Hand-over after the visit to the robotics training centre.

They run halls where university groups and their own staff teach legged machines to walk and to handle goods. They need a full-size humanoid robot with two legs, two arms and grasping hands, 40 a year. Their technicians do the repairs, so a joint's drive must come out as a unit with hand tools, and the kinds of spare should be few.

What they ask for:
- Grown-up height. With its arms hanging it passes a door 2.0 m high and 0.8 m wide, clear.
- No more than 85 kg.
- 43 driven axes, fingers included. Their software and recorded motions assume that number, and they talk to joints over EtherCAT.
- 5 kg in each hand, held 0.6 m from the shoulder for some seconds.
- It walks on level hall floors with bent knees, so one leg often carries everything.
- 72 V, to suit their chargers, and 3 hours between charges at 600 W on average.
- It sees people around it and the floor ahead.
- Emergency stop to ISO 13850: one that a person walking behind can hit, and one by radio. The robot must get down low first, and motor power must be off within 3 s. Trunk and arms must then hold their load.
- Trials run under a gantry with two slings side by side. Either sling must be able to take the whole robot.
- Indoors, dry, 10 to 35 °C, some floor dust.

Our side: a robot builder's usual shop and supplier list. We have sheet and tube work, welding, printing in several plastics, turning and milling, and an electronics line. Castings, mouldings, gears, heat treatment and coatings come from outside.

The designer's answer:

**1. What one leg, one arm and the waist must carry**

I estimate the whole robot at about 95 kg, over the 85 kg limit. I size for 95 kg plus 10 kg in the hands.

- Knee: in a walking crouch (thigh leaning 31°, shin 35°) the hip is 400 × sin 31° = 206 mm behind the knee. About 101 kg × 9.81 × 0.206 = 204 N m on one leg. Steps and knocks call for nearly twice that.
- Hip roll, on one leg: 75 kg in the middle and the other leg's 15 kg at 190 mm (estimates) make 9.81 × (75 × 0.095 + 15 × 0.19) = 98 N m.
- Shoulder: with the arm straight the palm is 693 mm out, further than asked. 5 × 9.81 × 0.693 = 34 N m, and the arm itself adds about 16 (estimate), so 50 N m.
- Elbow: 5 × 9.81 × 0.453 = 22 N m, with the forearm about 29.
- Waist, bowed 45° with both arms straight out: about 155 N m (estimate).

**2. Sharing out 43 axes**

Six in each leg, three in the waist, seven in each arm, two in the neck and six in each hand. The hand has four fingers, each with a link that curls its tip, and a thumb that bends and swings.

**3. Few drives, built alike**

The 23 large joints get drives of our own. Each has a frameless motor, a reducer, one crossed roller bearing, two encoders and a driver board, all round a hollow shaft. Complete bought actuators would fix the mounting faces and lengths that the links depend on. In the wrists and neck I do buy them: they are 52 and 48 mm across, while our smallest drive is 68.

| Drive | Joints | Rated / peak, N m |
|---|---|---|
| A | arm twist, elbow; a short one for the ankles | 29 / 48 |
| 20 | shoulder | 52 / 80 |
| 25 | hip yaw | 63 / 160 |
| 32 | waist, hip roll | 137 / 320 |
| P | hip pitch, knee | 143 / 396 |

All but P have strain wave gears. Drive 32 turns at 150°/s, too slow for a knee that must catch a step. In the same 115 mm body a planetary set with two ring gears, 75.6:1, reaches 250°/s and gives 2.4 × 75.6 × 0.8 = 145 N m from the motor's rated torque. Its 396 N m peak is 1.9 times the one-leg load.

**4. Keeping the leg light low down**

A drive on the knee axis is the simple answer. But gears, motor and output bearing alone weigh 2.1 kg, and they would swing 400 mm below the hip. I put the drive 190 mm below it, which saves 2.1 × (0.40² − 0.19²) = 0.26 kg m² per leg. A link on 50 mm levers carries the torque down one to one. It pulls 396 / 0.05 = 7.9 kN in mid-range and 15.8 kN at both ends, where the lever has shrunk to 25 mm. So the crank is a fork that holds its pin at both ends and runs in a second bearing.

**5. An ankle stronger than its drives**

One drive on each ankle axis would give 48 N m. Instead two drives sit one above the other in the calf and work the foot through rods. Together they pitch it: 2 × 48 × 48/40 = 115 N m upright, about 144 in the crouch. Opposed, they roll it with 79 N m. The foot hangs on a steel cross, so both axes meet in one point 70 mm above the floor.

**6. Hips and waist**

The hip turns in roll, then yaw, then pitch. The yaw bearing takes the other two as tilt: √(320² + 396²) = 509 N m, against the 900 it stands. The thigh is held on both sides, by the pitch drive and by a thin bearing on the inner cheek. The three waist drives stack closely, and collars round the roll drives stiffen the 9 mm plates that carry them.

**7. Arms that fold and hold**

The elbow axis lies 35 mm ahead of both arm axes, so the arm folds to 170°. Power-off brakes sit in waist, shoulders, arm twist, elbows and wrists. Through the gears they hold 200 N m at the waist, 74 at the shoulder and 32 at the elbow. The finger motors have worm gears.

**8. Stopping without a fall**

Leg brakes that close at once would freeze the robot standing, and it would topple. So they must close only after the squat; none are in the model yet. The safety relay tells the motion computer to squat and opens the contactor 2 s later. The button sits on the back below the neck, and the relay also hears the radio stop.

**9. Power, data and eyes**

A 72 V, 30 Ah battery sits in the chest between two trays, one for the computers and one for the supply. Cables with power and bus run from drive to drive, in one chain along each arm and two along each leg, with loops where joints bend. Two depth cameras and four wide-angle ones ring the waist, and a lidar looks out of the chest.

**Making it, at 40 a year**

- Links, thighs, shins and torso plates: 7075-T6 milled from block. With one to four of each in a robot, patterns or dies would not pay back. Pockets have round corners for the cutters.
- Drive housings, flanges, shafts and caps: 7075-T6 turned from bar, some 920 sets a year. The screws squeeze each ring of an output bearing by 0.04 mm, so in sizes 20 and 32 the faces that set this are held to ±0.012.
- Knee axle, knee pins and ankle cross: 42CrMo4.
- Covers, palms and fingers: PA12 sintered from powder and painted, covers mostly 2.5 mm thick. The curved skins need no tools.
- Trays, sensor carrier and finger links: laser-cut sheet. Soles: laser-cut rubber. Visor: printed in clear resin.
- Bought: gears, motors, bearings, brakes, servos, battery, computers, sensors and the two slings, which the model leaves out.

**Assembly and service**

1. Build and close each drive on the bench.
2. Put the waist yaw drive on the pelvis, then housing, yoke, roll drive, cross and pitch drive.
3. Build each shin with its drives and foot. Hang it in the outer thigh half with the knee drive, add crank and link, and close the inner half over two dowelled points.
4. Mount the hip roll and yaw drives, then the legs.
5. Build the torso frame, slide in the battery and add both trays, then neck and head.
6. Fit covers and arms, plugging in and testing the stop circuit before the last covers close.

Drives come off by screws, with one plug each, once the link beyond them is off. So the knee drive needs the thigh opened, and a waist drive needs the torso lifted off. The first drive of each shoulder also needs the battery out, as its screws and plug lie inside the torso.

**Check against the brief**

- Door: met. 1,850 of 2,000 mm high, 664 of 800 mm wide over the elbows.
- 85 kg: missed, about 95 kg by estimate. The large drives are the place to save. Ten kilos less there means new motors and gears, and leg brakes add about 1 kg: will the centre accept 96 kg?
- 43 axes: met.
- EtherCAT: to be tested. It runs to two branch units, and from there a two-wire bus goes on to the joints. How the units translate, and with what delay, has to be worked out.
- 5 kg per hand: to be tested. On paper the arm holds it even at 693 mm: shoulder 50 of 52 N m rated, elbow about 29 of 29, with peaks of 80 and 48. Fully bowed, the waist exceeds its rated 137 N m, so that pose is for seconds only. The arm's mass and the fingers' grip are still to be checked.
- One-leg walking: to be tested. Even with empty hands one knee takes 91 × 9.81 × 0.206 = 184 N m in the crouch, over its rated 143, so it can't stay there long. Walking loads it about half the time, but with full hands that heats it like a steady 204 × √0.5 = 144 N m, before any shocks. So the heat of a stride must be worked out, and the crouch raised or the motor enlarged to suit. Upright, the ankle holds 105 kg only up to 115 / 1,030 = 112 mm ahead of its axis; the toe is at 184, so the gait must keep the weight within 112.
- 3 hours: met with a new battery, 19 cells × 3.6 × 30 / 600 = 3.4 h. Once it has aged below 88 % of its capacity, it falls short and must be replaced.
- Their chargers: not shown. The pack ends at 19 × 4.2 = 80 V and wants a pilot signal, while a 72 V charger for 20 cells ends at 84 V. We must ask the centre for voltage and plug.
- Sight all round and of the floor ahead: to be tested. The front depth camera looks out level, so how near it sees the floor is still to be worked out.
- Stop: power off after 2 of the 3 s, met. The squat within that time and the whole circuit under ISO 13850 are to be tested, and the legs give way afterwards, so the trunk comes down: missed. Power-off brakes in the hip pitch, knee and ankle drives, closing as the contactor opens, must hold the squat; their size has to be worked out, and the short ankle drives must grow longer to take them. Waist (155 of 200 N m) and shoulders (50 of 74) hold. Elbow and arm twist have 32 N m against about 29, too thin for a held load: missed. Drive A needs drive 20's brake, 0.62 × 100 = 62 N m. That is 48 mm across in a bore of 50, so a roomier housing, with a way past the brake for the motor's 1 mm leads, has to be worked out. The wrists' brakes are to be tested. ISO 13850 also wants yellow behind the red button, so its black guard must change.
- Slings: to be tested. The two M8 eyes swivel toward the pull and are each rated 300 kg from any side, against 105 kg. Fixed eyes would be rated 140 kg, but about 100 aslant, and that only in the plane of the ring; a single sling pulls sideways, across it. Bosses 9 mm high give the thread its 16 mm in the deck, and wells of 50 × 50 mm in the collar let the eyes turn. A fall into one slack sling at least doubles the 105 kg, and a bowed trunk turns the pull fore and aft as well. So two slings come with the robot, each with a stitched band that tears open at 2.5 kN, or 255 kg. After 0.2 m of slack it gives by 0.2 × 1.03 / (2.5 − 1.03) = 0.14 m. Fore and aft, 34.5 mm above the deck's middle, 2.5 kN bends the deck with 86 N m. Half of that goes through the 19 mm strip beside the cable way, where a collar screw's M3 hole leaves 16 × 8 mm. There the strip sees 43,000 / 171 = 251 MPa, and 7075-T6 yields at about 460. The fall itself is to be tested. So is hanging on one sling: the robot then tilts by about 12° (estimate), and the sling leans on the head, which needs a guard there.
- Drives out as units, few spares: to be tested. The layout allows it, but opening a hip, a knee or the waist also draws bearings off their light press fits, which takes pullers yet to be designed. The spares are six drives, with caps and brakes that vary, and three bought servos.
- Heat and dust: to be tested. The drives' outputs are sealed, but the torso vents have no filters. They must get them, and the fans' flow be worked out anew.

Other weak spots: the battery comes out only after breastplate, front flanks and front tray. Both legs at peak would draw 2 × 98 A, more than the battery's 150 A, so the motion computer keeps the sum of all drives under that.

**Open points**

Not yet in the model that follows:

- Leg brakes, drive A's brake: no release without them.
- Lighter large drives, if the centre insists on 85 kg.
- Vent filters, the head's guard, a yellow stop collar.

design.py (build123d, millimetres) builds the pieces and their assembly, and ends with product, the parts list, where each made piece names the folder of its shop programs. Part 1 of 5:

FILE: design.py
"""Qinglong, a full-size humanoid with 43 driven axes. It faces +y, and its right side is +x."""

import math
from bisect import bisect
from collections import defaultdict
from contextlib import contextmanager
from dataclasses import dataclass, replace
from functools import cache, partial
from itertools import accumulate

from build123d import *


# Skeleton
HEIGHT, SPAN = 1850, 2192
ANKLE_HIGH, SHIN, THIGH = 70, 387, 400
HIP_X, HIP_DROP = 95, 125  # roll axis from the middle; pitch axis under it
WAIST_Z = 249  # roll and pitch axes over the hip roll axes
WAIST_YAW_Y, WAIST_PITCH_Y = 10, 35
SHOULDER_X, SHOULDER_Y, SHOULDER_Z = 272, -15, 247  # from the waist
NECK_Z = 387  # pitch axis over the waist
UPPER_ARM, FOREARM, WRIST, HAND_FLANGE = 240, 280, 55, 48
ELBOW_OFFSET = 35  # the elbow lies ahead of both arm axes, so that the arm folds flat
PROXIMAL, DISTAL = 44, 50
PALM = SPAN / 2 - SHOULDER_X - UPPER_ARM - FOREARM - WRIST - HAND_FLANGE - PROXIMAL - DISTAL
HEAD_TOP = HEIGHT - ANKLE_HIGH - SHIN - THIGH - HIP_DROP - WAIST_Z - NECK_Z

HIP_BEND, ANKLE_BEND, HEAD_TURN = 31, 35, -8
KNEE_BEND = HIP_BEND + ANKLE_BEND
SIDES, HALVES = {-1: "left", 1: "right"}, {-1: "rear", 1: "front"}
ARM_POSE = {-1: dict(pitch=31, roll=7, twist=0, elbow=18, forearm=0, wrist=-38, flex=5, fingers=12, swing=10, thumb=20),
            1: dict(pitch=34, roll=5, twist=-6, elbow=80, forearm=90, wrist=12, flex=-55, fingers=4, swing=0, thumb=20)}

# Fits and fasteners
PLAY = 0.04  # of a pilot in its bore, on the diameter
TIGHT, PIN_TIGHT = 0.04, 0.06  # of a press fit; of the steel pins of 20 in aluminium
JOURNAL_TIGHT = 0.01  # k5, in a ball bearing
BOND = 0.02  # room for retaining compound, on the diameter
FLOAT = 0.2  # end room of a shaft's second bearing
NIP = 0.04  # by which the screws squeeze each ring of an output bearing before their stack closes
NIP_BAND = 0.012  # each way, on the faces of a loose bearing sleeve and of its gear housing that set the nip
DOWEL_TIGHT = 0.02  # of a dowel in the piece that keeps it
DIAMOND_PLAY = 0.02  # over a diamond pin's lands; its hole may then stray 0.06 along the line to the round dowel
THIGH_ZONE, CHEEK_ZONE = 0.03, 0.02  # true position of the dowel holes in the thigh halves, and in hip yoke and cheek
LEAD = 0.5  # lead-in chamfers
EDGE_BREAK = 0.3  # on the square outside edges of milled pieces
PITCH = {2: 0.4, 2.5: 0.45, 3: 0.5, 4: 0.7, 5: 0.8, 6: 1, 8: 1.25}
HEAD = {2: 3.8, 2.5: 4.5, 2.9: 5.5, 3: 5.5, 4: 7, 5: 8.5, 6: 10, 8: 13}  # ISO 4762, class 12.9, set in threadlocker; 2.9 is the screw for plastics
CLEARANCE = {2: 2.4, 2.5: 2.9, 2.9: 3.4, 3: 3.4, 4: 4.5, 5: 5.5, 6: 6.6, 8: 9}
LENGTHS = (4, 5, 6, 8, 10, 12, 14, 16, 20, 25, 30, 35, 40, 45, 50, 55, 60, 65, 70)
DRILL_POINT = 140
BALL_BEARINGS = {"6800": (10, 19, 5), "6801": (12, 21, 5), "6802": (15, 24, 5), "3004": (20, 42, 16), "6808": (40, 52, 7)}
NEEDLE_BEARING, NEEDLE_SEAT = (10, 14, 10), 13.98  # HK1010, and its R6 seat in light metal
CLIP_BAND, CLIP_WIDE, CLIP_REACH = 1.5, 10, 10  # of the P-clips: thick, wide, from the cable to the screw
GROMMET = (10, 20, 25, 3)  # bore, hole, flange, wall
WALL, SEAM = 2.5, 0.5  # of the printed covers
LAND = 1  # a cover ends square over this width where a seam crosses its wall at a slant


def facing(at, z, x=None):
    """The place at a point, with its z and x along two directions."""
    return Location(Plane(origin=at, x_dir=x or ((0, 1, 0) if abs(z[0]) == 1 else (1, 0, 0)), z_dir=z))


def polar(r, angle):
    return r * math.cos(math.radians(angle)), r * math.sin(math.radians(angle))


@dataclass(frozen=True)
class Screws:
    """Like screws. A place is the middle of the face under the head, with the shank toward -z; grip is what the shank passes before its thread."""
    d: float
    grip: float
    places: tuple
    long: float = 0

    @property
    def length(self):
        return self.long or next(n for n in LENGTHS if n >= self.grip + 1.5 * self.d - 0.01)

    def at(self, place):
        return replace(self, places=tuple(place * p for p in self.places))

    def only(self, *which):
        return replace(self, places=tuple(self.places[k] for k in which))


def row(d, grip, points, head, long=0):
    return Screws(d, grip, tuple(facing(p, head) for p in points), long)


def ring(d, grip, circle, angles, z, head, long=0):
    return row(d, grip, [(*polar(circle / 2, a), z) for a in angles], (0, 0, head), long)


def spaced(count, first=0.0):
    return [(k + first) * 360 / count for k in range(count)]


X, Y, Z, MINUS_X, MINUS_Y, MINUS_Z = (1, 0, 0), (0, 1, 0), (0, 0, 1), (-1, 0, 0), (0, -1, 0), (0, 0, -1)
CLIP_SCREW = row(3, 2 * CLIP_BAND, [(0, 0, 2 * CLIP_BAND)], Z, 6)

# Joint modules. The output face lies on z = 0 and the motor toward +z
PILOT_HIGH, BOSS_HIGH, SEAL_WIDE, CLAMP_THICK = 1.5, 2, 4, 3.5
DIAPHRAGM, CUP_ROOM = 0.3, 1.5  # the flexspline's diaphragm over its boss; the room that it needs to flex
MOTOR_FLOOR, END_PLATE, CAP_FLANGE, CAP_WALL, CAP_TOP, BOARD_THICK = 10, 3, 3, 1.5, 3, 1.6
ROD_D, ROD_DEEP, ROD_BUSH, ROD_MAGNET = 4, 8, (4, 5.5, 4), (3, 2.5)
ENCODER_RINGS, ENCODER_HUB = {45: 15, 64: 18}, 2.5  # outside, by driver board; length on the shaft
BRAKE_FLAT = 0.3  # of the rotor shaft, over its journal
LEAD_HOLE, LEAD_SLEEVE, LEAD_ANGLES, BRAKE_ANGLE = 3.6, 4.2, (155, 180, 205), 305
MOTOR_LEADS = {45: (1, 1.3), 64: (1.8, 2.1)}  # by driver board: enamelled wire, its hole
BRAKE_HOLE, BRAKE_POLES = 0.7, (-0.85, 0.85)
GAP_PAD, GAP_PAD_X = (9, 30, 3.8), -16.5
SOCKET, SOCKET_INSET = (7, 18, 5.4), 5.5  # its middle from the driver board's edge
SOCKET_LEGS, SOCKET_POLES = -2.7, [(4.2, 2), (-4.2, 2), (1.1, 0.8), (-1.1, 0.8)]  # x of its legs; y and hole of plus, minus and the bus pair
DRIVE_PLUGS = {"Drive plug": (13, 7, 4.5), "Leg plug": (23, 13, 6.5)}  # from the socket to the cable clamps, high, each clamp from the middle
PLUG_SCREWS = row(2.5, 3, [(0, s * 12.5, 3) for s in SIDES], Z, 6)
# Hip pitch and knee: the sun drives four stepped planets, which roll in the fixed ring with their large step and turn the output ring with their small one
GEAR_MODULE, SUN, PLANET, FIXED_RING, SMALL_PLANET, OUTPUT_RING = 0.9, 24, 32, 88, 29, 85
PLANETS, PLANET_STEP, CARRIER_PLATE = 4, 9, 1.5
CARRIER_RATIO = 1 / (1 - FIXED_RING * SMALL_PLANET / (OUTPUT_RING * PLANET))
SUN_RATIO = (1 + FIXED_RING / SUN) * CARRIER_RATIO


@dataclass(frozen=True)
class Module:
    name: str
    frame: str  # the size whose motor half and cap it has
    front: str  # the size whose output bearing and seal it has
    body: float  # gear housing
    plate: float  # of the link that carries it
    pilot: float
    bolt: float
    circle: float
    ties: int
    out_bolt: float
    out_circle: float
    out_count: int
    boss: float
    seal: tuple  # shaft, bore
    roller: tuple  # crossed roller bearing: bore, outside, width
    ring_d: float  # circular spline or ring gear
    ring_wide: float
    cup: float
    teeth_d: float
    cup_bore: float  # the least that the flexing cup needs round it
    hub: tuple  # of the flexspline or output gear: outside, bore, bolt circle, screws, thickness, thread, screws' length
    wave: tuple  # hub of the wave generator: outside, bore, height
    ratio: int
    motor: tuple  # outside, stack, end winding, air gap diameter, rotor bore, bare rim
    room: float  # length of the motor housing
    rear: float
    rear_bolt: float
    dome: float
    ball: str
    board: float
    brake: tuple  # outside, thickness
    rated: float  # at most the motor's torque through the ratio, with 0.7 left by a strain wave set and 0.8 by the planetary one
    peak: float
    speed: float
    groove: float = 0  # in the end plate, where the leads pass over the brake
    build: str = ""
    nose: tuple = ()  # outside and screw circle of a gear housing whose bearing is too large to lie inside the circular spline's screws
    planetary: bool = False
    plug: str = "Drive plug"

    face = property(lambda m: m.plate + 1)
    flange_thick = property(lambda m: m.face - PILOT_HIGH - 0.5)
    z_roller = property(lambda m: m.face + 3)
    z_clamp = property(lambda m: m.z_roller + m.roller[2])
    z_cup = property(lambda m: m.z_clamp + CLAMP_THICK)
    z_hub = property(lambda m: m.z_clamp - 5 * m.planetary)  # the output gear reaches into the bearing
    z_spigot = property(lambda m: m.z_hub + 6)
    z_split = property(lambda m: m.z_clamp - 3 if m.nose else m.z_motor)  # where the tie screws' threads begin
    z_ring = property(lambda m: m.z_cup + m.cup)
    z_motor = property(lambda m: m.z_ring + m.ring_wide)
    z_shaft = property(lambda m: m.z_motor - m.ring_wide - m.wave[2])
    z_stack = property(lambda m: m.z_motor + MOTOR_FLOOR)
    z_end = property(lambda m: m.z_motor + m.room)
    z_rear = property(lambda m: m.z_end + END_PLATE + CAP_FLANGE)
    z_magnet = property(lambda m: m.z_end + 8)  # the top of both encoders' magnets
    z_board = property(lambda m: m.z_end + 10)
    length = property(lambda m: m.z_end + 17)
    rear_circle = property(lambda m: m.rear - 7)
    rear_angles = property(lambda m: spaced(m.ties ** 2))
    board_circle = property(lambda m: m.board - 6)
    plug_seat = property(lambda m: Pos(m.board / 2 - SOCKET_INSET, 0, m.length))
    dowel_seat = property(lambda m: Pos(-m.out_circle / 2, 0, 0))
    motor_frame = property(lambda m: replace(MODULES[m.frame], room=m.room, brake=m.brake))
    size = property(lambda m: m.name if m.planetary else m.frame)  # of its gear set

    # The tie and cap screws hold the module together; the front or the rear screws hold it to its link
    tie_angles = property(lambda m: spaced(m.ties))
    mount_angles = property(lambda m: spaced(6, 0.5) if m.ties == 3 else [a for a in spaced(12) if a % 90])
    front_circle = property(lambda m: m.nose[1] if m.nose else m.circle)
    front_ties = property(lambda m: spaced(12, 0.5)[::4] if m.nose else m.tie_angles)
    front_mounts = property(lambda m: [a for a in spaced(12, 0.5) if a not in m.front_ties] if m.nose else m.mount_angles)
    tie_screws = property(lambda m: ring(m.bolt, m.z_split - m.face, m.front_circle, m.front_ties, m.face, -1))
    sleeve_screws = property(lambda m: ring(m.bolt, m.z_motor - m.z_clamp - m.bolt - 1, m.circle, m.tie_angles + m.mount_angles, m.z_clamp + m.bolt + 1, -1))
    more_ties = property(lambda m: ring(m.bolt, m.z_split - m.face, m.front_circle, m.front_mounts, m.face, -1))
    front_screws = property(lambda m: ring(m.bolt, m.z_split - m.bolt - 1.2, m.front_circle, m.front_mounts, m.bolt + 1.2, -1))
    cap_screws = property(lambda m: ring(m.rear_bolt, m.z_rear - m.z_end, m.rear_circle, m.tie_angles, m.z_rear, 1))
    rear_screws = property(lambda m: ring(m.rear_bolt, m.z_rear + 4 - m.z_end, m.rear_circle, [a for k, a in enumerate(m.rear_angles) if k % m.ties], m.z_rear + 4, 1))
    hub_screws = property(lambda m: ring(m.hub[5], m.hub[4] + CLAMP_THICK, m.hub[2], spaced(m.hub[3]), m.z_cup + m.hub[4], 1, m.hub[6]))
    gear_screws = property(lambda m: ring(m.hub[5], m.hub[6] - m.hub[4], m.hub[2], spaced(m.hub[3]), m.z_hub + m.hub[4] - m.hub[6], -1, m.hub[6]))
    out_screws = property(lambda m: ring(m.out_bolt, 4, m.out_circle, spaced(m.out_count, 0.5), -4, -1, 4 + m.flange_thick))
    board_screws = property(lambda m: ring(2, BOARD_THICK, m.board_circle, (90, 270), m.z_board + BOARD_THICK, 1, 6))
    brake_screws = property(lambda m: ring(2, END_PLATE, m.brake[0] - 6, spaced(3), m.z_end + END_PLATE, 1))


M17 = Module("A", "17", "20", body=65, plate=7, pilot=53, bolt=3, circle=54, ties=3, out_bolt=4, out_circle=43, out_count=6, boss=30, seal=(35, 42), roller=(30, 55, 10),
             ring_d=60, ring_wide=6.5, cup=21.4, teeth_d=43.2, cup_bore=45, hub=(27.2, 11, 19, 8, 3.5, 4, 14), wave=(18.8, 8, 4.6), ratio=-100,
             motor=(50, 14, 4, 35, 26, 1.6), room=44, rear=65, rear_bolt=3, dome=49, ball="6800", board=45, brake=(39, 14), rated=29, peak=48, speed=225, groove=2.5, nose=(68, 62))
M20 = Module("20", "20", "20", body=75, plate=7, pilot=53, bolt=3, circle=62, ties=3, out_bolt=4, out_circle=43, out_count=6, boss=30, seal=(35, 42), roller=(30, 55, 10),
             ring_d=70, ring_wide=7.5, cup=21.3, teeth_d=50.8, cup_bore=53, hub=(32, 16, 24, 10, 4.3, 4, 14), wave=(20.9, 9, 4.7), ratio=-120,
             motor=(60, 13, 4.5, 43, 33, 1.8), room=43.5, rear=75, rear_bolt=3, dome=59, ball="6800", board=45, brake=(48, 14), rated=52, peak=80, speed=200, groove=2.5)
M25 = Module("25", "25", "32", body=90, plate=9, pilot=87, bolt=4, circle=75, ties=3, out_bolt=6, out_circle=74, out_count=8, boss=58, seal=(65, 75), roller=(60, 90, 13),
             ring_d=85, ring_wide=10, cup=21.8, teeth_d=63.5, cup_bore=66, hub=(40, 20, 30, 8, 5.3, 6, 20), wave=(25.1, 11, 5.2), ratio=-120,
             motor=(70, 10, 5, 51, 40, 2), room=27.5, rear=85, rear_bolt=3, dome=69, ball="6801", board=64, brake=(), rated=63, peak=160, speed=175, nose=(107, 98))
M32 = Module("32", "32", "32", body=115, plate=9, pilot=87, bolt=5, circle=100, ties=4, out_bolt=6, out_circle=74, out_count=8, boss=58, seal=(65, 75), roller=(60, 90, 13),
             ring_d=110, ring_wide=14, cup=23.8, teeth_d=81.3, cup_bore=86, hub=(52, 26, 40, 8, 6, 8, 20), wave=(31.4, 14, 5), ratio=-100,
             motor=(85, 23, 5.5, 63, 51, 2.2), room=41, rear=100, rear_bolt=4, dome=82, ball="6802", board=64, brake=(44, 24), rated=137, peak=320, speed=150)
ANKLE_DRIVE = replace(M17, build=" short", room=30.5, brake=(), groove=0, speed=330)
PLANETARY = replace(M32, name="P", planetary=True, plug="Leg plug", cup=7, cup_bore=87, hub=(66, 20, 38, 8, 8, 8, 20), wave=(SUN * GEAR_MODULE, 14, 5), ratio=SUN_RATIO, rated=143, peak=396, speed=250)
MODULES = {m.size: m for m in (M17, M20, M25, M32, PLANETARY)}
CHEEK_X = 68  # the torso's cheeks from the middle
TRUNNION, TRUNNION_STEP = BALL_BEARINGS["6808"], 2 * CHEEK_X - M32.length
HIP_CREST = (32, 54, 4)  # on the hip roll drive's cap: boss, inside of the horseshoe, high


@dataclass(frozen=True)
class Servo:
    """A bought miniature actuator"""
    name: str
    body: float
    length: float
    out_count: int
    rated: float
    peak: float
    brake: bool
    grams: float
    plate, face, pilot, flange, boss, bore, bolt = 5, 6, 32, 30, 12, 6, 3

    half = property(lambda m: m.length / 2)
    eye = property(lambda m: m.body / 2 + 1)
    seat = property(lambda m: facing((m.half, 0, 0), MINUS_X, Z))  # across its link
    front_screws = property(lambda m: ring(m.bolt, 2, m.body - 7, spaced(4, 0.5), m.face - 2, -1))
    rear_screws = property(lambda m: ring(m.bolt, 3, m.body - 7, spaced(4, 0.5), m.length + 3, 1))
    out_screws = property(lambda m: ring(m.bolt, 3, 22, spaced(m.out_count, 0.5), -3, -1))


NECK_SERVO = Servo("Servo", body=48, length=54, out_count=4, rated=7, peak=11, brake=False, grams=260)
WRIST_SERVO = Servo("Wrist servo", body=52, length=58, out_count=6, rated=11, peak=20, brake=True, grams=380)


# Pelvis, from the middle between the hip roll axes
HIP_Y, ROLL_FACE, YAW_FACE = 7, -64, -54  # the yaw axes; from there, the output faces of roll and yaw
HIP_ROLL_SEAT = facing((0, ROLL_FACE, 0), MINUS_Y, Z)
HIP_YAW_SEAT = facing((0, 0, YAW_FACE), Z, MINUS_Y)  # its bearing stands a tilt of 900 N m; the peaks of pitch and roll together make 509
SHELF_LOW, SHELF_SEAT, SHELF_TOP, SHELF_R = 44, 53, 68, 52
LARGE_RING, LARGE_DISC, LARGE_PLATE = 59, 44, 10
COLLAR_R, PELVIS_COLLAR, WAIST_COLLAR, WAIST_HEEL = 62, 17, 16, 21  # collars round the roll drives stiffen the plates that carry them
WAIST_RIB = (4, 15)  # thick, high
WAIST_YAW_FACE = SHELF_SEAT + M32.z_rear
WAIST_YAW_SEAT = facing((0, WAIST_YAW_Y, WAIST_YAW_FACE), MINUS_Z, MINUS_Y)
WAIST_ROLL_FACE = WAIST_PITCH_Y - LARGE_RING - LARGE_PLATE
WAIST_ROLL_SEAT = facing((0, WAIST_ROLL_FACE, 0), MINUS_Y, X)
WAIST_PITCH_SEAT = facing((-CHEEK_X, WAIST_PITCH_Y, 0), X, MINUS_Y)
BELT_LOW, BELT_TOP, BELT_RIM, BELT_BACK, BELT_FRONT, BELT_X = 92, 187, 126, -177, 102, 111
BELT_FLOOR = BELT_LOW + 3
BELT_SCREWS = row(4, 6, [(s * x, y, SHELF_TOP + 6) for s in SIDES for x, y in ((46, -41), (24, -60))], Z)
HATCH, HATCH_DISH = (104, 90, 10), 58
HATCH_SEATS = [facing((s * 54, BELT_BACK, 138), MINUS_Y) for s in SIDES]
HATCH_OPENING = (70, 62)
HATCH_SCREWS = row(2.9, 3, [(x, y, 3) for x in (-43, 43) for y in (-34, 36)], Z, 9.5)
DEPTH_CAMERA, BRANCH_UNIT, WIDE_CAMERA = (64, 22, 24), (84, 54, 16), (14, 16)
DEPTH_SEATS = [facing((0, BELT_FRONT - 15, BELT_FLOOR), Z), facing((0, BELT_BACK + 14, BELT_LOW), MINUS_Z)]
WIDE_SEATS = [facing((BELT_X, -148, 110), X), facing((44, BELT_FRONT, 110), Y)]
LEG_BRANCH_SEAT = Pos(0, -112, BELT_FLOOR)
GROMMET_SEAT = facing((BELT_X, -112, 110), X)


def unit_screws(size, grip, d=3):
    """Two screws through a tray into a bought box that stands on z = 0."""
    return row(d, grip, [(s * (size[0] / 2 - 8), 0, -grip) for s in SIDES], MINUS_Z)


# Right leg; each link from its own pitch axis
YOKE_TOP = HIP_DROP + YAW_FACE
YOKE_HALF, YOKE_CHEEK, CHEEK_R = 28, 11, 52
SADDLE_LONG, SADDLE_HORN, SADDLE_TOP = 22, (36.5, 47, 7.5), (27, YOKE_TOP - 9, 9)  # the block that takes the pitch drive's torque from the outer cheek
SADDLE = [SADDLE_HORN, SADDLE_TOP, *[(-y, z, r) for y, z, r in (SADDLE_TOP, SADDLE_HORN)]]
HIP_FACE = -43
HIP_PITCH_SEAT = facing((HIP_FACE, 0, 0), X, MINUS_Y)
OUTER_CHEEK = HIP_FACE + PLANETARY.z_rear
THIGH_IN, THIGH_SPLIT, THIGH_OUT = -52, 1, 48
CHEEK_SCREWS = row(6, 8, [(OUTER_CHEEK + 8, k * SADDLE_TOP[0], SADDLE_TOP[1]) for k in (-1, 0, 1)], X)
CHEEK_DOWELS = [facing((OUTER_CHEEK, s * SADDLE_HORN[0], SADDLE_HORN[1]), X) for s in SIDES]  # 5.4 kN each, with the peak torque
KNEE_DRIVE, KNEE_CRANK, KNEE_LEVER = 190, 50, 60  # under the hip; radius; angle over the horizontal when the leg is straight
KNEE_SEAT = facing((0, 0, -KNEE_DRIVE), X, Z)  # the knee shares the hip's module, whose cap stands 43 further out here
FORK_BOSS, FORK_IN, FORK_OUT, FORK_R = 24.5, 34, 44, 27
THIGH_ROUND = (6, -KNEE_DRIVE, 68)
THIGH_BOX = [(42, -74, 12), (-41, -74, 12), THIGH_ROUND, (-34, -251, 8), (-14, -261, 9), THIGH_ROUND]
THIGH_SCREWS = row(6, 40, [(THIGH_SPLIT + 40, y, z) for y, z in ((42, -71), (-42, -71), THIGH_BOX[3][:2])], X)
THIGH_DOWELS = [THIGH_BOX[4][:2], (27, -70)]
THIGH_FLUTE, THIGH_SLOT, THIGH_DIMPLES = (10.5, -67.5, -131), (8.5, 12, -59), -60  # across its back and in its top: radius, y, z; the floor of two recesses in its back
THIGH_CLIP = facing((FORK_OUT, -36, -286), X, (0, *polar(1, 200)))
DOWEL, DOWEL_BORE = (8, 20), 7.97
LEVER_HALF, LINK_PLAY, LINK_EYE, KNEE_BUSH, PIN_HEAD, PIN_WASHER = 13, 0.4, 16, (20, 23, 10), (24, 1.5), (6.4, 25, 1.5)
PIN_JOURNAL = KNEE_BUSH[2] + 2 * LINK_PLAY
CRANK_FORK, CRANK_STUB, PIN_NOSE = 32.3, 33, 18  # from the knee drive's face to the back of the forked crank and to its second bearing; the pin's far end
PIN_GRIPS = {"Crank pin": LEVER_HALF - PIN_HEAD[1] - 0.2, "Shin pin": 2 * LEVER_HALF}
PIN_SCREW = row(6, PIN_WASHER[2], [(0, 0, PIN_JOURNAL + PIN_WASHER[2])], Z, 10)
ANKLE_DRIVES, ANKLE_FACE = (115, 188), 33
ANKLE_SEATS = [facing((0, ANKLE_FACE, -z), MINUS_Y, Z) for z in ANKLE_DRIVES]
ANKLE_CRANK, ANKLE_CRANK_THICK, CRANK_POST, FOOT_LEVER, FOOT_DROP, FOOT_SPREAD = 40, 9, 15, 48, 13, 33
CRANKS_LEVEL = 5  # the ankle's pitch at which both cranks are level
ANKLE_GAIN = {"pitch": 1.2, "roll": 0.83}  # of the linkage, upright; in the walking stance that of pitch is 1.5, which gives 144 N m
BALL_D, BALL_HALF, EYE_REACH, ROD_SET, ANKLE_ROD_D = 15, 9, 30, 19, 10
ROD_Y = ANKLE_FACE + CRANK_POST + BALL_HALF
ANKLE_RODS = [round(math.dist((ANKLE_CRANK, ROD_Y, SHIN - z), (Rot(CRANKS_LEVEL, 0, 0) * Pos(FOOT_SPREAD, FOOT_LEVER, -FOOT_DROP)).position)) for z in ANKLE_DRIVES]
SHIN_HALF, EAR_IN, EAR_OUT, AXLE_COLLAR = 37.5, 12.7, 23, (25, 2)
HEEL_LUG, TOE_LUG = (-36, -22), (30, 55)
CROSS_PLAY, CROSS_BORE, CROSS_PINS = 0.15, 10 - DOWEL_TIGHT, {"heel": 28, "side": 50, "toe": 40}
THRUST_WASHER = (10, 18, 1)  # on each end of the cross, as the needle bearings take no thrust
CROSS_BACK, CROSS_FRONT, CROSS_HALF = (face - THRUST_WASHER[2] - CROSS_PLAY for face in (-HEEL_LUG[1], TOE_LUG[0], EAR_IN))
CROSS_ENDS = [facing((0, 0, 0), out) * Pos(0, 0, reach) for out, reach in ((MINUS_Y, CROSS_BACK), (Y, CROSS_FRONT), (MINUS_X, CROSS_HALF), (X, CROSS_HALF))]
SOLE, FOOT_PLATE = 6, 13
FOOT_TOP = SOLE + FOOT_PLATE - ANKLE_HIGH
FOOT = [(50, -66, 30), (50, 184, 42), (-50, 184, 42), (-50, -66, 30)]
FOOT_SCREWS = row(5, 7, [(x, y, FOOT_TOP - 7) for x in (-16, 16) for y in (sum(HEEL_LUG) / 2, sum(TOE_LUG) / 2)], MINUS_Z)

# Right arm; each link from its own axis
ARM_PLATE, WRIST_PLATE = 8, 6
SHOULDER_FACE = -46
SHOULDER_PITCH_SEAT = facing((SHOULDER_FACE, 0, 0), MINUS_X, Z)
SHOULDER_FRONT, ELBOW_FACE, TWIST_TOP, FOREARM_TOP = 50, 52, -64, -52
SHOULDER_ROLL_SEAT = facing((0, SHOULDER_FRONT, 0), MINUS_Y, MINUS_X)
TWIST_FACE = TWIST_TOP - M17.z_rear
TWIST_SEAT = facing((0, 0, TWIST_FACE), Z, X)
ELBOW_SEAT = facing((ELBOW_FACE, 0, 0), MINUS_X, MINUS_Y)
FOREARM_FACE = FOREARM_TOP - WRIST_SERVO.length
FOREARM_SEAT = facing((0, 0, FOREARM_FACE), Z, X)
SERVO_FACE, SERVO_RING, SERVO_DISC = WRIST_SERVO.half, WRIST_SERVO.eye, 16
WRIST_SEAT = WRIST_SERVO.seat
FLEX_SEAT = facing((0, SERVO_FACE, 0), MINUS_Y, Z)
FOREARM_ROWS = [(-226, -38, 38, -36, 36, 2.6), (-165, -42, 42, -39, 39, 2.6), (-110, -45, 45, -42, 42, 2.6), (-80, -45, 45, -42, 42, 2.6), (-56, -42, 42, -39, 39, 2.6)]
CUFF_Z = -165
SPINE_SCREWS = replace(WRIST_SERVO.out_screws.at(Pos(0, 0, WRIST_SERVO.out_screws.grip - WRIST_PLATE)), grip=WRIST_PLATE)
SLEEVES = {"cover": (CUFF_Z, 0), "cuff": (-FOREARM, CUFF_Z - SEAM)}
SLEEVE_SCREWS = row(3, 3, [(SERVO_FACE + 2, y, z) for y in (-7, 7) for z in (-125, -153, -177, -213)], X)
SPINE_CLIP = facing((SERVO_FACE - WRIST_SERVO.face, CLIP_REACH / 2, CUFF_Z), MINUS_X)
SHOULDER_CAP_R = 45
HAND_SCREWS = ring(2.9, 3, 31.5, spaced(4, 0.5), 3, 1, 9.5)

# Right hand, from its flange: the fingers point down and the palm faces -x
PALM_ROWS = [(9 - PALM, -13, 13, -43, 43, 5), (-75, -15, 17, -45, 45, 4), (-45, -16, 19, -44, 44, 3.5), (-22, -18, 20, -38, 40, 3), (0, -21, 21, -25, 25, 2.3)]
FINGER_PITCH = 21
FINGER_SEATS = [Pos(0, (1.5 - k) * FINGER_PITCH, back - PALM) for k, back in enumerate((3, 0, 3, 10))]
FINGER_MOTOR = (13, 10, 36)  # thick, wide, long behind its shaft
FINGER_R, FINGER_SIDE, FINGER_SHAFT, FINGER_HORN, FINGER_PIN, MIDDLE_PIN = 7.5, 9.5, 4, (11, 4.4), 2, 3
LINK_ROOT, LINK_TIP = (-3.5, 3.2), (3.5, 3.2)  # x, z from the knuckle and from the middle joint
LINK_Y, LINK_THICK = -5.3, 1.5
FINGER_SCREW = row(2, 3, [(FINGER_MOTOR[0] / 2 + 3, 0, 22)], X)
THUMB_ROOT, THUMB_SLOPE, THUMB_BASE, THUMB = (-4, 41, -22), 20, 44, 48
SWING_SEAT = facing((0, 0, 0), MINUS_Y, MINUS_X)
THUMB_SEAT = Pos(0, 0, -15) * Rot(-THUMB_SLOPE, 0, 0) * facing((0, THUMB_BASE, 0), MINUS_Y, Z)
TIP_PAD, PALM_PAD, PAD_FACE, PAD_LEAD = (18, 9, 1.5), (26, 56, 2), -12.5, (FINGER_PITCH / 2, -77)
CHAMBER, CHAMBER_HALF = (-36, 25, -61, -32), 9  # where the motors' leads meet: y and z from and to, x each way
LID_SCREWS = row(2.9, 3, [(-CHAMBER_HALF - 3, y, -36) for y in (-28, 17)], MINUS_X, 9.5)
HUB, HUB_PITCH, HAND_PLUG = (7, 56, 5), 8, (5, 5, 4)
HUB_SEAT = facing((CHAMBER_HALF, -6, -46), MINUS_X, Z)
HUB_LEADS = ("little", "ring", "wrist", "middle", "swing", "index", "thumb")
HUB_SOCKETS = [Pos(0, (k - 3) * HUB_PITCH, HUB[2]) * Rot(0, 0, 0 if name in ("wrist", "swing") else 180) for k, name in enumerate(HUB_LEADS)]

# Torso, from the waist roll axis over the hips
FRAME_PLATE, TRAY = 8, 3
FLOOR_Z, DECK_Z, FRAME_BACK, FRAME_FRONT = 103, 328, -100, 60
FRAME_OUT = SHOULDER_X + SHOULDER_FACE - M20.z_rear
FRAME_IN = FRAME_OUT - FRAME_PLATE
SHOULDER = Pos(SHOULDER_X, SHOULDER_Y, SHOULDER_Z)
FLOOR_SCREWS = row(5, 2.5, [(CHEEK_X + LARGE_PLATE / 2, y, FLOOR_Z + 2.5) for y in (-50, -17, 17, 50)], Z)
SIDE_SCREWS = row(4, 3.8, [(FRAME_IN + 3.8, y, z + FRAME_PLATE / 2) for z, ys in ((FLOOR_Z, (-88, -45, 5, 48)), (DECK_Z, (-70, -34, 30))) for y in ys], X, 12)
FRAME_DOWEL = 4
FLOOR_DOWELS = [Pos(CHEEK_X + LARGE_PLATE / 2, y, FLOOR_Z) for y in (-34, 34)]
SIDE_DOWELS = {z: [facing((FRAME_IN, y, z + FRAME_PLATE / 2), X) for y in ys] for z, ys in ((FLOOR_Z, (-76, 36)), (DECK_Z, (-59, 6)))}
LIFTING_EYE, EYE_BOSS = (8, 16, 22, 42), (22, 9)  # M8, swivelling: thread, its length, the ring's inside and outside
EYE_SEATS = [Pos(s * 103, SHOULDER_Y, DECK_Z + FRAME_PLATE + EYE_BOSS[1]) for s in SIDES]
TRAY_LOW, TRAY_TOP = 114, 316
TRAY_SCREWS = {way: row(4, TRAY, [(s * (FRAME_IN + FRAME_PLATE / 2), y + way * TRAY, z) for s in SIDES for z in (130, 290)], (0, way, 0)) for way, y in ((-1, FRAME_BACK), (1, FRAME_FRONT))}
BATTERY, BATTERY_LEDGE, BATTERY_NOSE = (202, 152, 170), (6, 4), (40, 18, 12)  # the ledges run under the rails; the socket's nose goes into the pack
BATTERY_SEAT = Pos(0, (FRAME_BACK + FRAME_FRONT) / 2, FLOOR_Z + FRAME_PLATE)
BATTERY_SCREWS = row(4, 3, [(s * 24, (FRAME_FRONT - FRAME_BACK) / 2 + 3, -FRAME_PLATE / 2) for s in SIDES], Y)
RAIL_PLAY = 0.2
RAIL_Z = FLOOR_Z + FRAME_PLATE + BATTERY_LEDGE[1] + RAIL_PLAY
RAIL_SCREWS = row(4, 3.8, [(FRAME_IN + 3.8, y, RAIL_Z + FRAME_PLATE / 2) for y in (-80, -20, 42)], X, 10)
COMPUTER, LIDAR, CONVERTER, CONTACTOR, FUSE, IMU = (102, 116, 38), (65, 65, 28), (58, 42, 20), (46, 44, 34), (46, 20, 22), (38, 30, 12)
ARM_CONVERTER, BATTERY_SOCKET, BATTERY_SOCKET_Z = (61, 58, 30), (72, 26, 12), 190
REAR_TRAY, FRONT_TRAY = FRAME_BACK - TRAY, FRAME_FRONT + TRAY
LIDAR_Z, LIDAR_DOME = 278, 25
TRAY_UNITS = {1: [("Motion computer", COMPUTER, facing((-58, FRONT_TRAY, 182), Y)), ("Perception computer", COMPUTER, facing((58, FRONT_TRAY, 182), Y)), ("Lidar", LIDAR, facing((0, FRONT_TRAY, LIDAR_Z), Y))],
              -1: [("Converter 48 V", ARM_CONVERTER, facing((78, REAR_TRAY, 192), MINUS_Y)), ("Converter 24 V", CONVERTER, facing((78, REAR_TRAY, 139), MINUS_Y)),
                   ("Contactor", CONTACTOR, facing((-70, REAR_TRAY, 186), MINUS_Y)), ("Main fuse", FUSE, facing((-70, REAR_TRAY, 134), MINUS_Y)),
                   ("Battery socket", BATTERY_SOCKET, facing((0, REAR_TRAY, BATTERY_SOCKET_Z), MINUS_Y))]}
SIDE_UNITS, SIDE_UNIT, SIDE_UNIT_SEAT = {-1: "Safety relay", 1: "Brake resistor"}, (70, 50, 26), facing((FRAME_OUT, 26, 173), X, Z)
DECK_UNITS = [("Inertial unit", IMU, facing((78, -20, DECK_Z), MINUS_Z)), ("Bus branch unit", BRANCH_UNIT, facing((-72, -20, DECK_Z), MINUS_Z, Y))]
POWER_BOARD, SPACER = (150, 76), (6, 6)
POWER_SEAT = facing((0, REAR_TRAY - SPACER[1], 266), MINUS_Y)
INLET_POLES, INLET_HOLE = [(-57, -18), (-39, -18)], 6
# Each voltage and duty has a socket of its own size: poles, pitch, pin hole, wide, high, amperes
HEADERS = {"Trunk": (2, 11, 4.5, 11, 10, 60), "Converter": (2, 7.2, 3.5, 8, 8, 35), "Resistor": (3, 5, 2, 6, 7, 20), "Inlet": (2, 5, 2, 6, 7, 20), "Outlet": (2, 3.5, 1.2, 5, 6, 10)}
# Kind, x, y, the way that the cable leaves, its diameter
POWER_SOCKETS = {"left trunk": ("Trunk", -17, -26, -90, 8), "right trunk": ("Trunk", 17, -26, -90, 8), "converter": ("Converter", 54, -26, -90, 7), "resistor": ("Resistor", 66, -6, 0, 5),
                 "24 V": ("Inlet", 66, 16, 0, 5), **{name: ("Outlet", 14 + 11 * k, 31, 90, 4) for k, name in enumerate(("safety", "left fans", "right fans", "motion", "perception"))}}
HEADER_SEATS = {name: Pos(x, y, BOARD_THICK) * Rot(0, 0, angle) for name, (_, x, y, angle, _) in POWER_SOCKETS.items()}
POWER_SCREWS = row(3, BOARD_THICK + SPACER[1], [(x, y, BOARD_THICK) for x in (-70, 0, 70) for y in (-33, 33)], Z, 12)
NECK_YAW_FACE = DECK_Z + FRAME_PLATE + 1
NECK_YAW_SEAT = facing((0, 0, NECK_YAW_FACE - NECK_Z), MINUS_Z, X)
NECK = Pos(0, SHOULDER_Y, NECK_Z)

# Torso skin: height, left, right, back, front, fullness
TORSO_ROWS = [(-58, -116, 116, -164, 102, 4), (0, -130, 130, -171, 110, 4), (63, -150, 150, -170, 115, 4), (141, -163, 163, -168, 118, 4),
              (200, -167, 167, -167, 118, 4), (277, -164, 164, -162, 111, 4), (358, -153, 153, -148, 98, 4)]
TORSO_EDGE, COLLAR_Z = 22, 320
BACK_PANEL = [(78, -40, 22), (104, 60, 200), (141, 170, 200), (143, 370, 0)]  # right half, seen from behind
BREASTPLATE = [(62, 20, 22), (100, 100, 150), (141, 190, 150), (143, 370, 0)]
PANEL_Y = {-1: -76, 1: 44}
PANEL_LEAN = Rot(-25, 0, 0)  # the back panel leans, to fit the printer's chamber
SOCKET_CONE = [(40, 192), (45, 192), (74, 170), (96, 130)]  # radius, x
VENTS = [(s * 85, z) for s in SIDES for z in (153, 224)]
VENT_CELL, VENT_PITCH, FAN, FAN_HOLES, FAN_Y = 10.5, 13, (40, 10), 32, -151
FAN_SEATS = [facing((x, FAN_Y, z), Y) for x, z in VENTS]
FAN_SCREWS = row(2.9, FAN[1], [(s * FAN_HOLES / 2, s * FAN_HOLES / 2, FAN[1]) for s in SIDES], Z, 16)
STOP_SEAT, STOP_GUARD = facing((0, -128, 331), MINUS_Y), (48, 12, 1.5)  # its guard: outside, high, wall
SERVICE_Z, SERVICE, SERVICE_Y, SERVICE_HEAD = 148, (56, 113), -159, (22, 9)
SERVICE_SEATS = [facing((0, SERVICE_Y, z), MINUS_Y) for z in (178, 146, 114)]
AIR_SLOT = (108, 9, 18)  # wide, high, over the waist
PANEL_SCREWS = {-1: row(3, 4, [(s * x, REAR_TRAY - 4, z) for s in SIDES for x, z in ((110, 308), (17, 130))], MINUS_Y, 8),
                1: row(3, 4, [(s * x, FRONT_TRAY + 4, z) for s in SIDES for x, z in ((110, 308), (113, 246))], Y, 8)}
FLANK_SCREWS = row(4, 4, [(FRAME_OUT + 4, y, z) for y in (-62, 26) for z in (128, 304)], X)
WELL_LIP = (3, -64, 306.5, 161.5)  # the upper rear screw's well has its lip cut back on the shoulder cone: radius, y, z, from x
HEM_SCREWS = {way: Screws(2.9, 3, tuple(facing((s * x, y, z), (0, way, 0), MINUS_Z) for s in SIDES), 9.5) for way, x, y, z in ((-1, 65, -161, -26), (1, 44, 109.5, 34))}
SEAM_SCREW = Screws(2.9, 3, (facing((118, 0, -36), X, MINUS_Y),), 9.5)
SIDE_CLIP = facing((FRAME_IN, -56, 206), MINUS_X, MINUS_Y)
TRAY_CLIPS = [facing((s * 30, REAR_TRAY, 122), MINUS_Y, (-s, 0, 0)) for s in SIDES]
COLLAR_SCREWS = row(3, 4, [(s * 109, y, DECK_Z + FRAME_PLATE + 4) for s in SIDES for y in (-48, 19)], Z)

# Head, from the neck's pitch axis
HEAD_ROWS = [(12, -54, 54, -56, 60, 2.8), (30, -67, 67, -70, 76, 2.8), (62, -76, 76, -81, 90, 2.8), (128, -86, 86, -91, 99, 2.7), (HEAD_TOP, -85, 85, -91, 97, 2.6)]
HEAD_DOME, CROWN_Z = 72, 190
HEAD_DECK, CARRIER_Z = NECK_SERVO.half + WRIST_PLATE, 166
REAR_WINDOW = [(-38, 52, 8), (38, 52, 8), (44, 166, 12), (-44, 166, 12)]
WINDOW_REBATE = (8, 1.5)  # round the rear window: wide, deep
SIDE_WINDOW = [(-56, 56, 10), (26, 56, 16), (32, 138, 16), (-66, 138, 10)]
VISOR = [(-54, 44, 20), (54, 44, 20), (70, 172, 18), (-70, 172, 18)]
HEAD_SCREWS = row(3, 3, [(x, y, HEAD_DECK + 3) for x in (-20, 18) for y in (-9, 9)], Z)
CARRIER_SCREWS = row(2.9, TRAY, [(x, y, CARRIER_Z + TRAY) for x in (-58, 58) for y in (-22, 22)], Z, 9.5)
CROWN_SCREWS = row(3, 4, [(0, y, CARRIER_Z + TRAY + 4) for y in (-36, 36)], Z, 8)
STEREO_CAMERA, MICROPHONE, DISPLAY = (90, 24, 24), (38, 38, 44), (64, 10, 16)
STEREO_SEAT, MICROPHONE_SEAT = facing((0, 56, CARRIER_Z), MINUS_Z, MINUS_X), facing((0, -10, CARRIER_Z), MINUS_Z)
DISPLAY_SEAT = Pos(0, 60, HEAD_DECK + 3)


# Outlines and features. A feature works on the part that is being built.
SIDE, FRONT, PLAN = (Plane.YZ, Vector(X)), (Plane.XZ, Vector(Y)), (Plane.XY, Vector(Z))  # outlines in y z, x z and x y
UPRIGHT = Plane(origin=(0, 0, 0), x_dir=Z, z_dir=Y)  # lofts whose rows rise along z


def closed(bends):
    """The face inside arcs (start, middle, end) that straight lines join."""
    edges = []
    for (a, m, b), following in zip(bends, bends[1:] + bends[:1]):
        if (a - b).length > 1e-6:
            edges.append(Edge.make_three_point_arc(a, m, b))
        if (b - following[0]).length > 1e-6:
            edges.append(Edge.make_line(b, following[0]))
    return Face(Wire(edges))


def outline(*corners):
    """A polygon through (u, v) or (u, v, corner radius)."""
    points, bends = [Vector(c[0], c[1]) for c in corners], []
    for k, (p, corner) in enumerate(zip(points, corners)):
        r = corner[2] if len(corner) > 2 else 0
        a, b = (points[k - 1] - p).normalized(), (points[(k + 1) % len(points)] - p).normalized()
        half = math.acos(max(-1, min(1, a.dot(b)))) / 2
        bends.append((p + a * (r / math.tan(half)), p + (a + b).normalized() * (r / math.sin(half) - r), p + b * (r / math.tan(half))) if r else (p, p, p))
    return closed(bends)


def symmetric(*half):
    return outline(*half, *[(-c[0], *c[1:]) for c in reversed(half)])


def oblong(u0, u1, v0, v1, r=0):
    return outline((u0, v0, r), (u1, v0, r), (u1, v1, r), (u0, v1, r))


def centred(long, wide, r=0):
    return oblong(-long / 2, long / 2, -wide / 2, wide / 2, r)


def disc(r, u=0, v=0):
    return Face(Wire.make_circle(r, Plane((u, v, 0))))


def belt(*circles):
    """The outline that runs anticlockwise round circles (u, v, radius); a negative radius is a hollow."""
    normals = []
    for a, b in zip(circles, circles[1:] + circles[:1]):
        normals.append(math.degrees(math.atan2(b[1] - a[1], b[0] - a[0]) - math.acos((a[2] - b[2]) / math.dist(a[:2], b[:2]))))
    bends = []
    for k, (u, v, r) in enumerate(circles):
        turn = (normals[k] - normals[k - 1]) % 360 - (360 if r < 0 else 0)
        bends.append(tuple(Vector(u, v) + Vector(polar(r, normals[k - 1] + f * turn)) for f in (0, 0.5, 1)))
    return closed(bends)


def pad(view, sketch, start, end, mode=Mode.ADD):
    plane, way = view
    extrude(Pos(way * start) * (plane * sketch), amount=end - start, dir=way, mode=mode)


def pocket(view, sketch, start, end):
    pad(view, sketch, start, end, Mode.SUBTRACT)


def trim(view, sketch):
    pad(view, sketch, -600, 600, Mode.INTERSECT)


def half_section(*corners):
    """The sketch for a revolve about z, through (diameter, z) or (diameter, z, chamfer)."""
    points, path = [Vector(c[0] / 2, 0, c[1]) for c in corners], []
    for k, (p, corner) in enumerate(zip(points, corners)):
        path += [p + (points[n % len(points)] - p).normalized() * corner[2] for n in (k - 1, k + 1)] if len(corner) > 2 else [p]
    return Face(Wire.make_polygon(path))


def turned(*corners, mode=Mode.ADD):
    revolve(half_section(*corners), Axis.Z, mode=mode)


def rounds(places, *corners, mode=Mode.SUBTRACT):
    """A hole or a boss of this outline (diameter, z) at each place."""
    shape = Solid.revolve(half_section((0, corners[0][1]), *corners, *([(0, corners[-1][1])] if corners[-1][0] else [])), 360, Axis.Z)
    add([place * shape for place in places], mode=mode)


def bosses(places, d, low, high, mode=Mode.ADD):
    rounds(places, (d, low), (d, high), mode=mode)


def holes(places, d, low, high):
    bosses(places, d, low, high, Mode.SUBTRACT)


def bore(place, d, deep, through=0, beyond=0):
    """A seat that goes down from its place, with a lead-in, and a smaller hole on through its shoulder."""
    rounds([place], (d + 2 * LEAD, 0), (d, -LEAD), (d, -deep), *([(through, -deep), (through, -beyond)] if through else []))


def ball_seat(number):
    """Bore and depth of the seat that a bearing's outer ring is bonded into."""
    _, outside, wide = BALL_BEARINGS[number]
    return outside + BOND, wide


def point_of(d):
    return d / 2 / math.tan(math.radians(DRILL_POINT / 2))


def reamed(places, d, deep):
    """Blind holes for pins; the drill goes on under the reamer."""
    core = round(d - 0.2, 1)
    rounds(places, (d + 2 * LEAD, 0), (d, -LEAD), (d, -deep), (core, -deep), (core, -deep - 1), (0, -deep - 1 - point_of(core)))


def dowel_holes(places, d, thick):
    """Reamed through the piece that is slid over dowels."""
    for place in places:
        bore(place * Rot(180, 0, 0), d, thick)


def clearance(screws, sunk=0, deep=0):
    """Clearance holes, counterbored so far above the heads' seats."""
    d, head = CLEARANCE[screws.d], HEAD[screws.d] + 0.6
    rounds(screws.places, *([(head, sunk), (head, 0)] if sunk else []), (d, 0), (d, -(deep or screws.grip)))


def tapped(screws, through=0):
    """Tapped holes: through so much, or blind with room under the screw and the tap. A screw for plastics gets its pilot hole."""
    if screws.d not in PITCH:
        return holes(screws.places, 0.8 * screws.d, -screws.length - 1, -screws.grip)
    if through:
        return holes(screws.places, screws.d, -screws.grip - through, -screws.grip)
    d, pitch = screws.d, PITCH[screws.d]
    end = -screws.length - 2 * pitch
    rounds(screws.places, (d, -screws.grip), (d, end), (d - pitch, end), (d - pitch, end - 2 * pitch), (0, end - 2 * pitch - point_of(d - pitch)))


def front_seat(m, place):
    """Where a link carries a drive by the face round its output."""
    bore(place * Pos(0, 0, m.face), m.pilot, m.plate)
    screws = m.front_screws
    clearance(screws.at(place), m.bolt + 0.2, m.face - screws.places[0].position.Z)
    if isinstance(m, Module):
        holes(m.tie_screws.at(place).places, HEAD[m.bolt] + 0.6, 0, m.plate)  # the heads of the tie screws clock the drive


def rear_seat(m, place, thick):
    """Where a link carries a module by the flange of its cap."""
    bore(place * facing((0, 0, m.z_rear), MINUS_Z), m.dome, thick)
    clearance(m.rear_screws.at(place), thick - 4, 4)
    holes(m.cap_screws.at(place).places, HEAD[m.rear_bolt] + 0.6, 0, thick)


def output_seat(m, place, thick, recess=0):
    """Where a link sits on a drive's output flange. A module's dowel lets it fit one way only."""
    bore(place, m.boss, recess or thick)
    clearance(m.out_screws.at(place), thick - m.out_screws.grip)
    if isinstance(m, Module):
        bore(place * m.dowel_seat, m.out_bolt, thick)


def mirrored(make, *sizes):
    with BuildPart() as left:
        add(make(*sizes))
        mirror(about=Plane.YZ, mode=Mode.REPLACE)
    return left.part


# Lofted skins
def section(x, y0, y1, z0, z1, n):
    """The outline across X at x. n: 2 an ellipse, 3 full, 6 nearly square."""
    y, half, mid, edges = (y0 + y1) / 2, (y1 - y0) / 2, (z0 + z1) / 2, []
    for high in (z1 - mid, z0 - mid):
        turns = [k * math.pi / 400 for k in range(401)]
        rise = [abs(math.sin(t)) ** (2 / n) if 0 < k < 400 else 0 for k, t in enumerate(turns)]
        fine = [(x, y + half * math.copysign(abs(math.cos(t)) ** (2 / n), math.cos(t)), mid + high * r) for t, r in zip(turns, rise)]
        run = [0, *accumulate(math.dist(a, b) for a, b in zip(fine, fine[1:]))]
        spots = [(bisect(run, s := run[-1] * k / 12) - 1, s) for k in range(1, 12)]
        between = [Vector(fine[i]) + (Vector(fine[i + 1]) - Vector(fine[i])) * ((s - run[i]) / (run[i + 1] - run[i])) for i, s in spots]
        ways = [Vector(0, 0, way * high).normalized() * (run[-1] / 12) for way in (1, -1)]
        edges.append(Edge.make_spline([Vector(fine[0]), *between, Vector(fine[-1])], ways, parameters=list(range(13)), scale=False))
    return Wire(edges)


def crowned(last, depth, how):
    """Rows that close the top: a "dome", or "flat" with an edge of that radius."""
    x, y0, y1, z0, z1, n = last
    rows = []
    for f in (1, 0.99, 0.97, 0.93, 0.87, 0.8, 0.7, 0.6, 0.5, 0.4, 0.3, 0.2, 0.12):
        dy, dz = ((1 - f) * (depth if how == "flat" else wide / 2) for wide in (y1 - y0, z1 - z0))
        rows.append((x - depth * (1 - math.sqrt(1 - f * f)), y0 + dy, y1 - dy, z0 + dz, z1 - dz, n))
    return rows


def even(rows):
    """Rows at even steps, on curves that pass through the given ones and never overshoot them."""
    steps = [math.hypot(b[0] - a[0], max(abs(v - u) for u, v in zip(a[1:5], b[1:5]))) for a, b in zip(rows, rows[1:])]
    rates = [[(v - u) / h for u, v in zip(a, b)] for a, b, h in zip(rows, rows[1:], steps)]
    slopes = [rates[0], *([2 * p * q / (p + q) if p * q > 0 else 0 for p, q in zip(a, b)] for a, b in zip(rates, rates[1:])), rates[-1]]
    out, count = [], min(max(round(sum(steps) / 12), 10), 40)
    for i in range(count):
        s, k = i * sum(steps) / (count - 1), 0
        while k < len(steps) - 1 and s > steps[k]:
            s, k = s - steps[k], k + 1
        t, h = s / steps[k], steps[k]
        out.append([(1 + 2 * t) * (1 - t) ** 2 * a + t * (1 - t) ** 2 * h * p + t * t * (3 - 2 * t) * b + t * t * (t - 1) * h * q for a, b, p, q in zip(rows[k], rows[k + 1], slopes[k], slopes[k + 1])])
    return out

def skin(rows, wall=0.0, top=None):
    """A smooth upright solid through rows (z, x0, x1, y0, y1, n). With wall: the room inside it, which runs out at an open end."""
    if wall:
        near = [(rows[max(k - 1, 0)], rows[min(k + 1, len(rows) - 1)]) for k in range(len(rows))]
        rows = [(r[0], *(r[i] + wall * math.hypot(1, (b[i] - a[i]) / (b[0] - a[0])) * (1 if i % 2 else -1) for i in range(1, 5)), r[5]) for r, (a, b) in zip(rows, near)]
        rows = [(rows[0][0] - 1, *rows[0][1:]), *rows[1:-1], (rows[-1][0] + (-wall if top else 1), *rows[-1][1:])]
    if top:
        rows = rows[:-1] + crowned(rows[-1], top[0] - wall, top[1])
    return Solid.make_loft([UPRIGHT * section(*r) for r in even(rows)])


# Pieces of the joint modules
def spline_seat(m):
    """The rim that centres the circular spline, from the outside in."""
    rim = m.z_ring + m.ring_wide / 2 - 0.1
    return [(m.body, rim, LEAD), (m.ring_d, rim, LEAD), (m.ring_d, m.z_ring)]


def make_gear_housing(m):
    seat, shoulder, sleeve = m.roller[1] + BOND, m.roller[1] - 6, m.circle - CLEARANCE[m.bolt] - 2.1
    relief = [(shoulder, m.z_roller - 0.5), (m.seal[1], m.z_roller - 0.5)] if shoulder > m.seal[1] else []
    room = [(seat, m.z_ring, LEAD)] if m.planetary else [(sleeve, m.z_ring, 0.3), (sleeve, m.z_clamp - 0.5), (seat, m.z_clamp - 0.5, 0.25)]
    rear = [(m.nose[0], m.face, LEAD), (m.nose[0], m.z_split, 0.3), (seat, m.z_split, LEAD)] if m.nose else [(m.body, m.face, 0.8), *spline_seat(m), *room]
    with BuildPart() as housing:
        turned((m.seal[1], m.face - PILOT_HIGH, LEAD), (m.pilot - PLAY, m.face - PILOT_HIGH, 0.3), (m.pilot - PLAY, m.face), *rear,
               (seat, m.z_roller), (shoulder, m.z_roller), *relief)
        clearance(ring(m.bolt, m.z_ring - m.face, m.front_circle, m.front_ties + m.front_mounts, m.face, -1))
    return housing.part


def make_bearing_sleeve(m):
    """The tie screws press it on the output bearing's outer ring, through the circular spline."""
    outside, lip, low = m.circle - CLEARANCE[m.bolt] - 2.1 - PLAY, m.roller[1] - 6, m.z_clamp - NIP
    floor = m.z_cup + DIAPHRAGM - CUP_ROOM
    with BuildPart() as sleeve:
        turned((lip, low), (outside, low, 0.3), (outside, m.z_ring), (m.cup_bore, m.z_ring), (m.cup_bore, floor), (lip, floor))
    return sleeve.part


def make_nose_sleeve(m):
    """It carries the circular spline, and clamps the outer ring of a large output bearing against the gear housing."""
    seat, low, back = m.roller[1] + BOND, m.z_clamp - NIP, m.z_split + 3 * m.bolt + 1
    with BuildPart() as sleeve:
        turned((seat, m.z_split, 0.3), (m.nose[0], m.z_split, 0.3), (m.nose[0], back, 1), (m.body, back), *spline_seat(m), (m.cup_bore, m.z_ring),
               (m.cup_bore, low + 0.5), (seat - 6, low + 0.5), (seat - 6, low), (seat, low))
        clearance(m.sleeve_screws, m.z_ring)
        for screws in (m.tie_screws, m.front_screws):
            tapped(screws)
    return sleeve.part


def make_output_flange(m):
    boss, rim, journal, shoulder = m.boss - PLAY, m.pilot - 1, m.roller[0] - BOND, m.z_roller + NIP
    dish = m.z_hub - (m.gear_screws.grip if m.planetary else m.hub_screws.length - m.hub_screws.grip + m.hub[5] + 0.5)
    with BuildPart() as flange:
        turned((0, dish), (m.boss - 5, dish), (m.boss - 5, -BOSS_HIGH), (boss, -BOSS_HIGH, LEAD), (boss, 0), (rim, 0, LEAD), (rim, m.flange_thick, LEAD), (m.seal[0], m.flange_thick),
               (m.seal[0], shoulder, 0.3), (journal, shoulder), (journal, m.z_hub, LEAD), (m.hub[1] - PLAY, m.z_hub), (m.hub[1] - PLAY, m.z_spigot, LEAD), (0, m.z_spigot))
        tapped(m.out_screws, m.flange_thick)
        if m.planetary:
            clearance(m.gear_screws)
        else:
            tapped(m.hub_screws)
        bore(m.dowel_seat * Rot(180, 0, 0), m.out_bolt - DOWEL_TIGHT, m.out_bolt, m.out_bolt - 0.2, m.flange_thick)
        rounds([Pos(0, 0, m.z_spigot)], (ROD_D + 0.1, 0), (ROD_D + 0.1, -ROD_DEEP), (0, -ROD_DEEP - point_of(ROD_D + 0.1)))
    return flange.part


def make_clamp_ring(m):
    """The hub screws press it on the output bearing's inner ring. It touches the flexspline on its boss only."""
    step = m.z_cup + DIAPHRAGM - CUP_ROOM
    with BuildPart() as clamp:
        turned((m.hub[1], m.z_clamp, 0.3), (m.seal[0] + 1, m.z_clamp), (m.seal[0] + 1, step), (m.hub[0], step), (m.hub[0], m.z_cup, 0.2), (m.hub[1], m.z_cup))
        clearance(m.hub_screws)
    return clamp.part
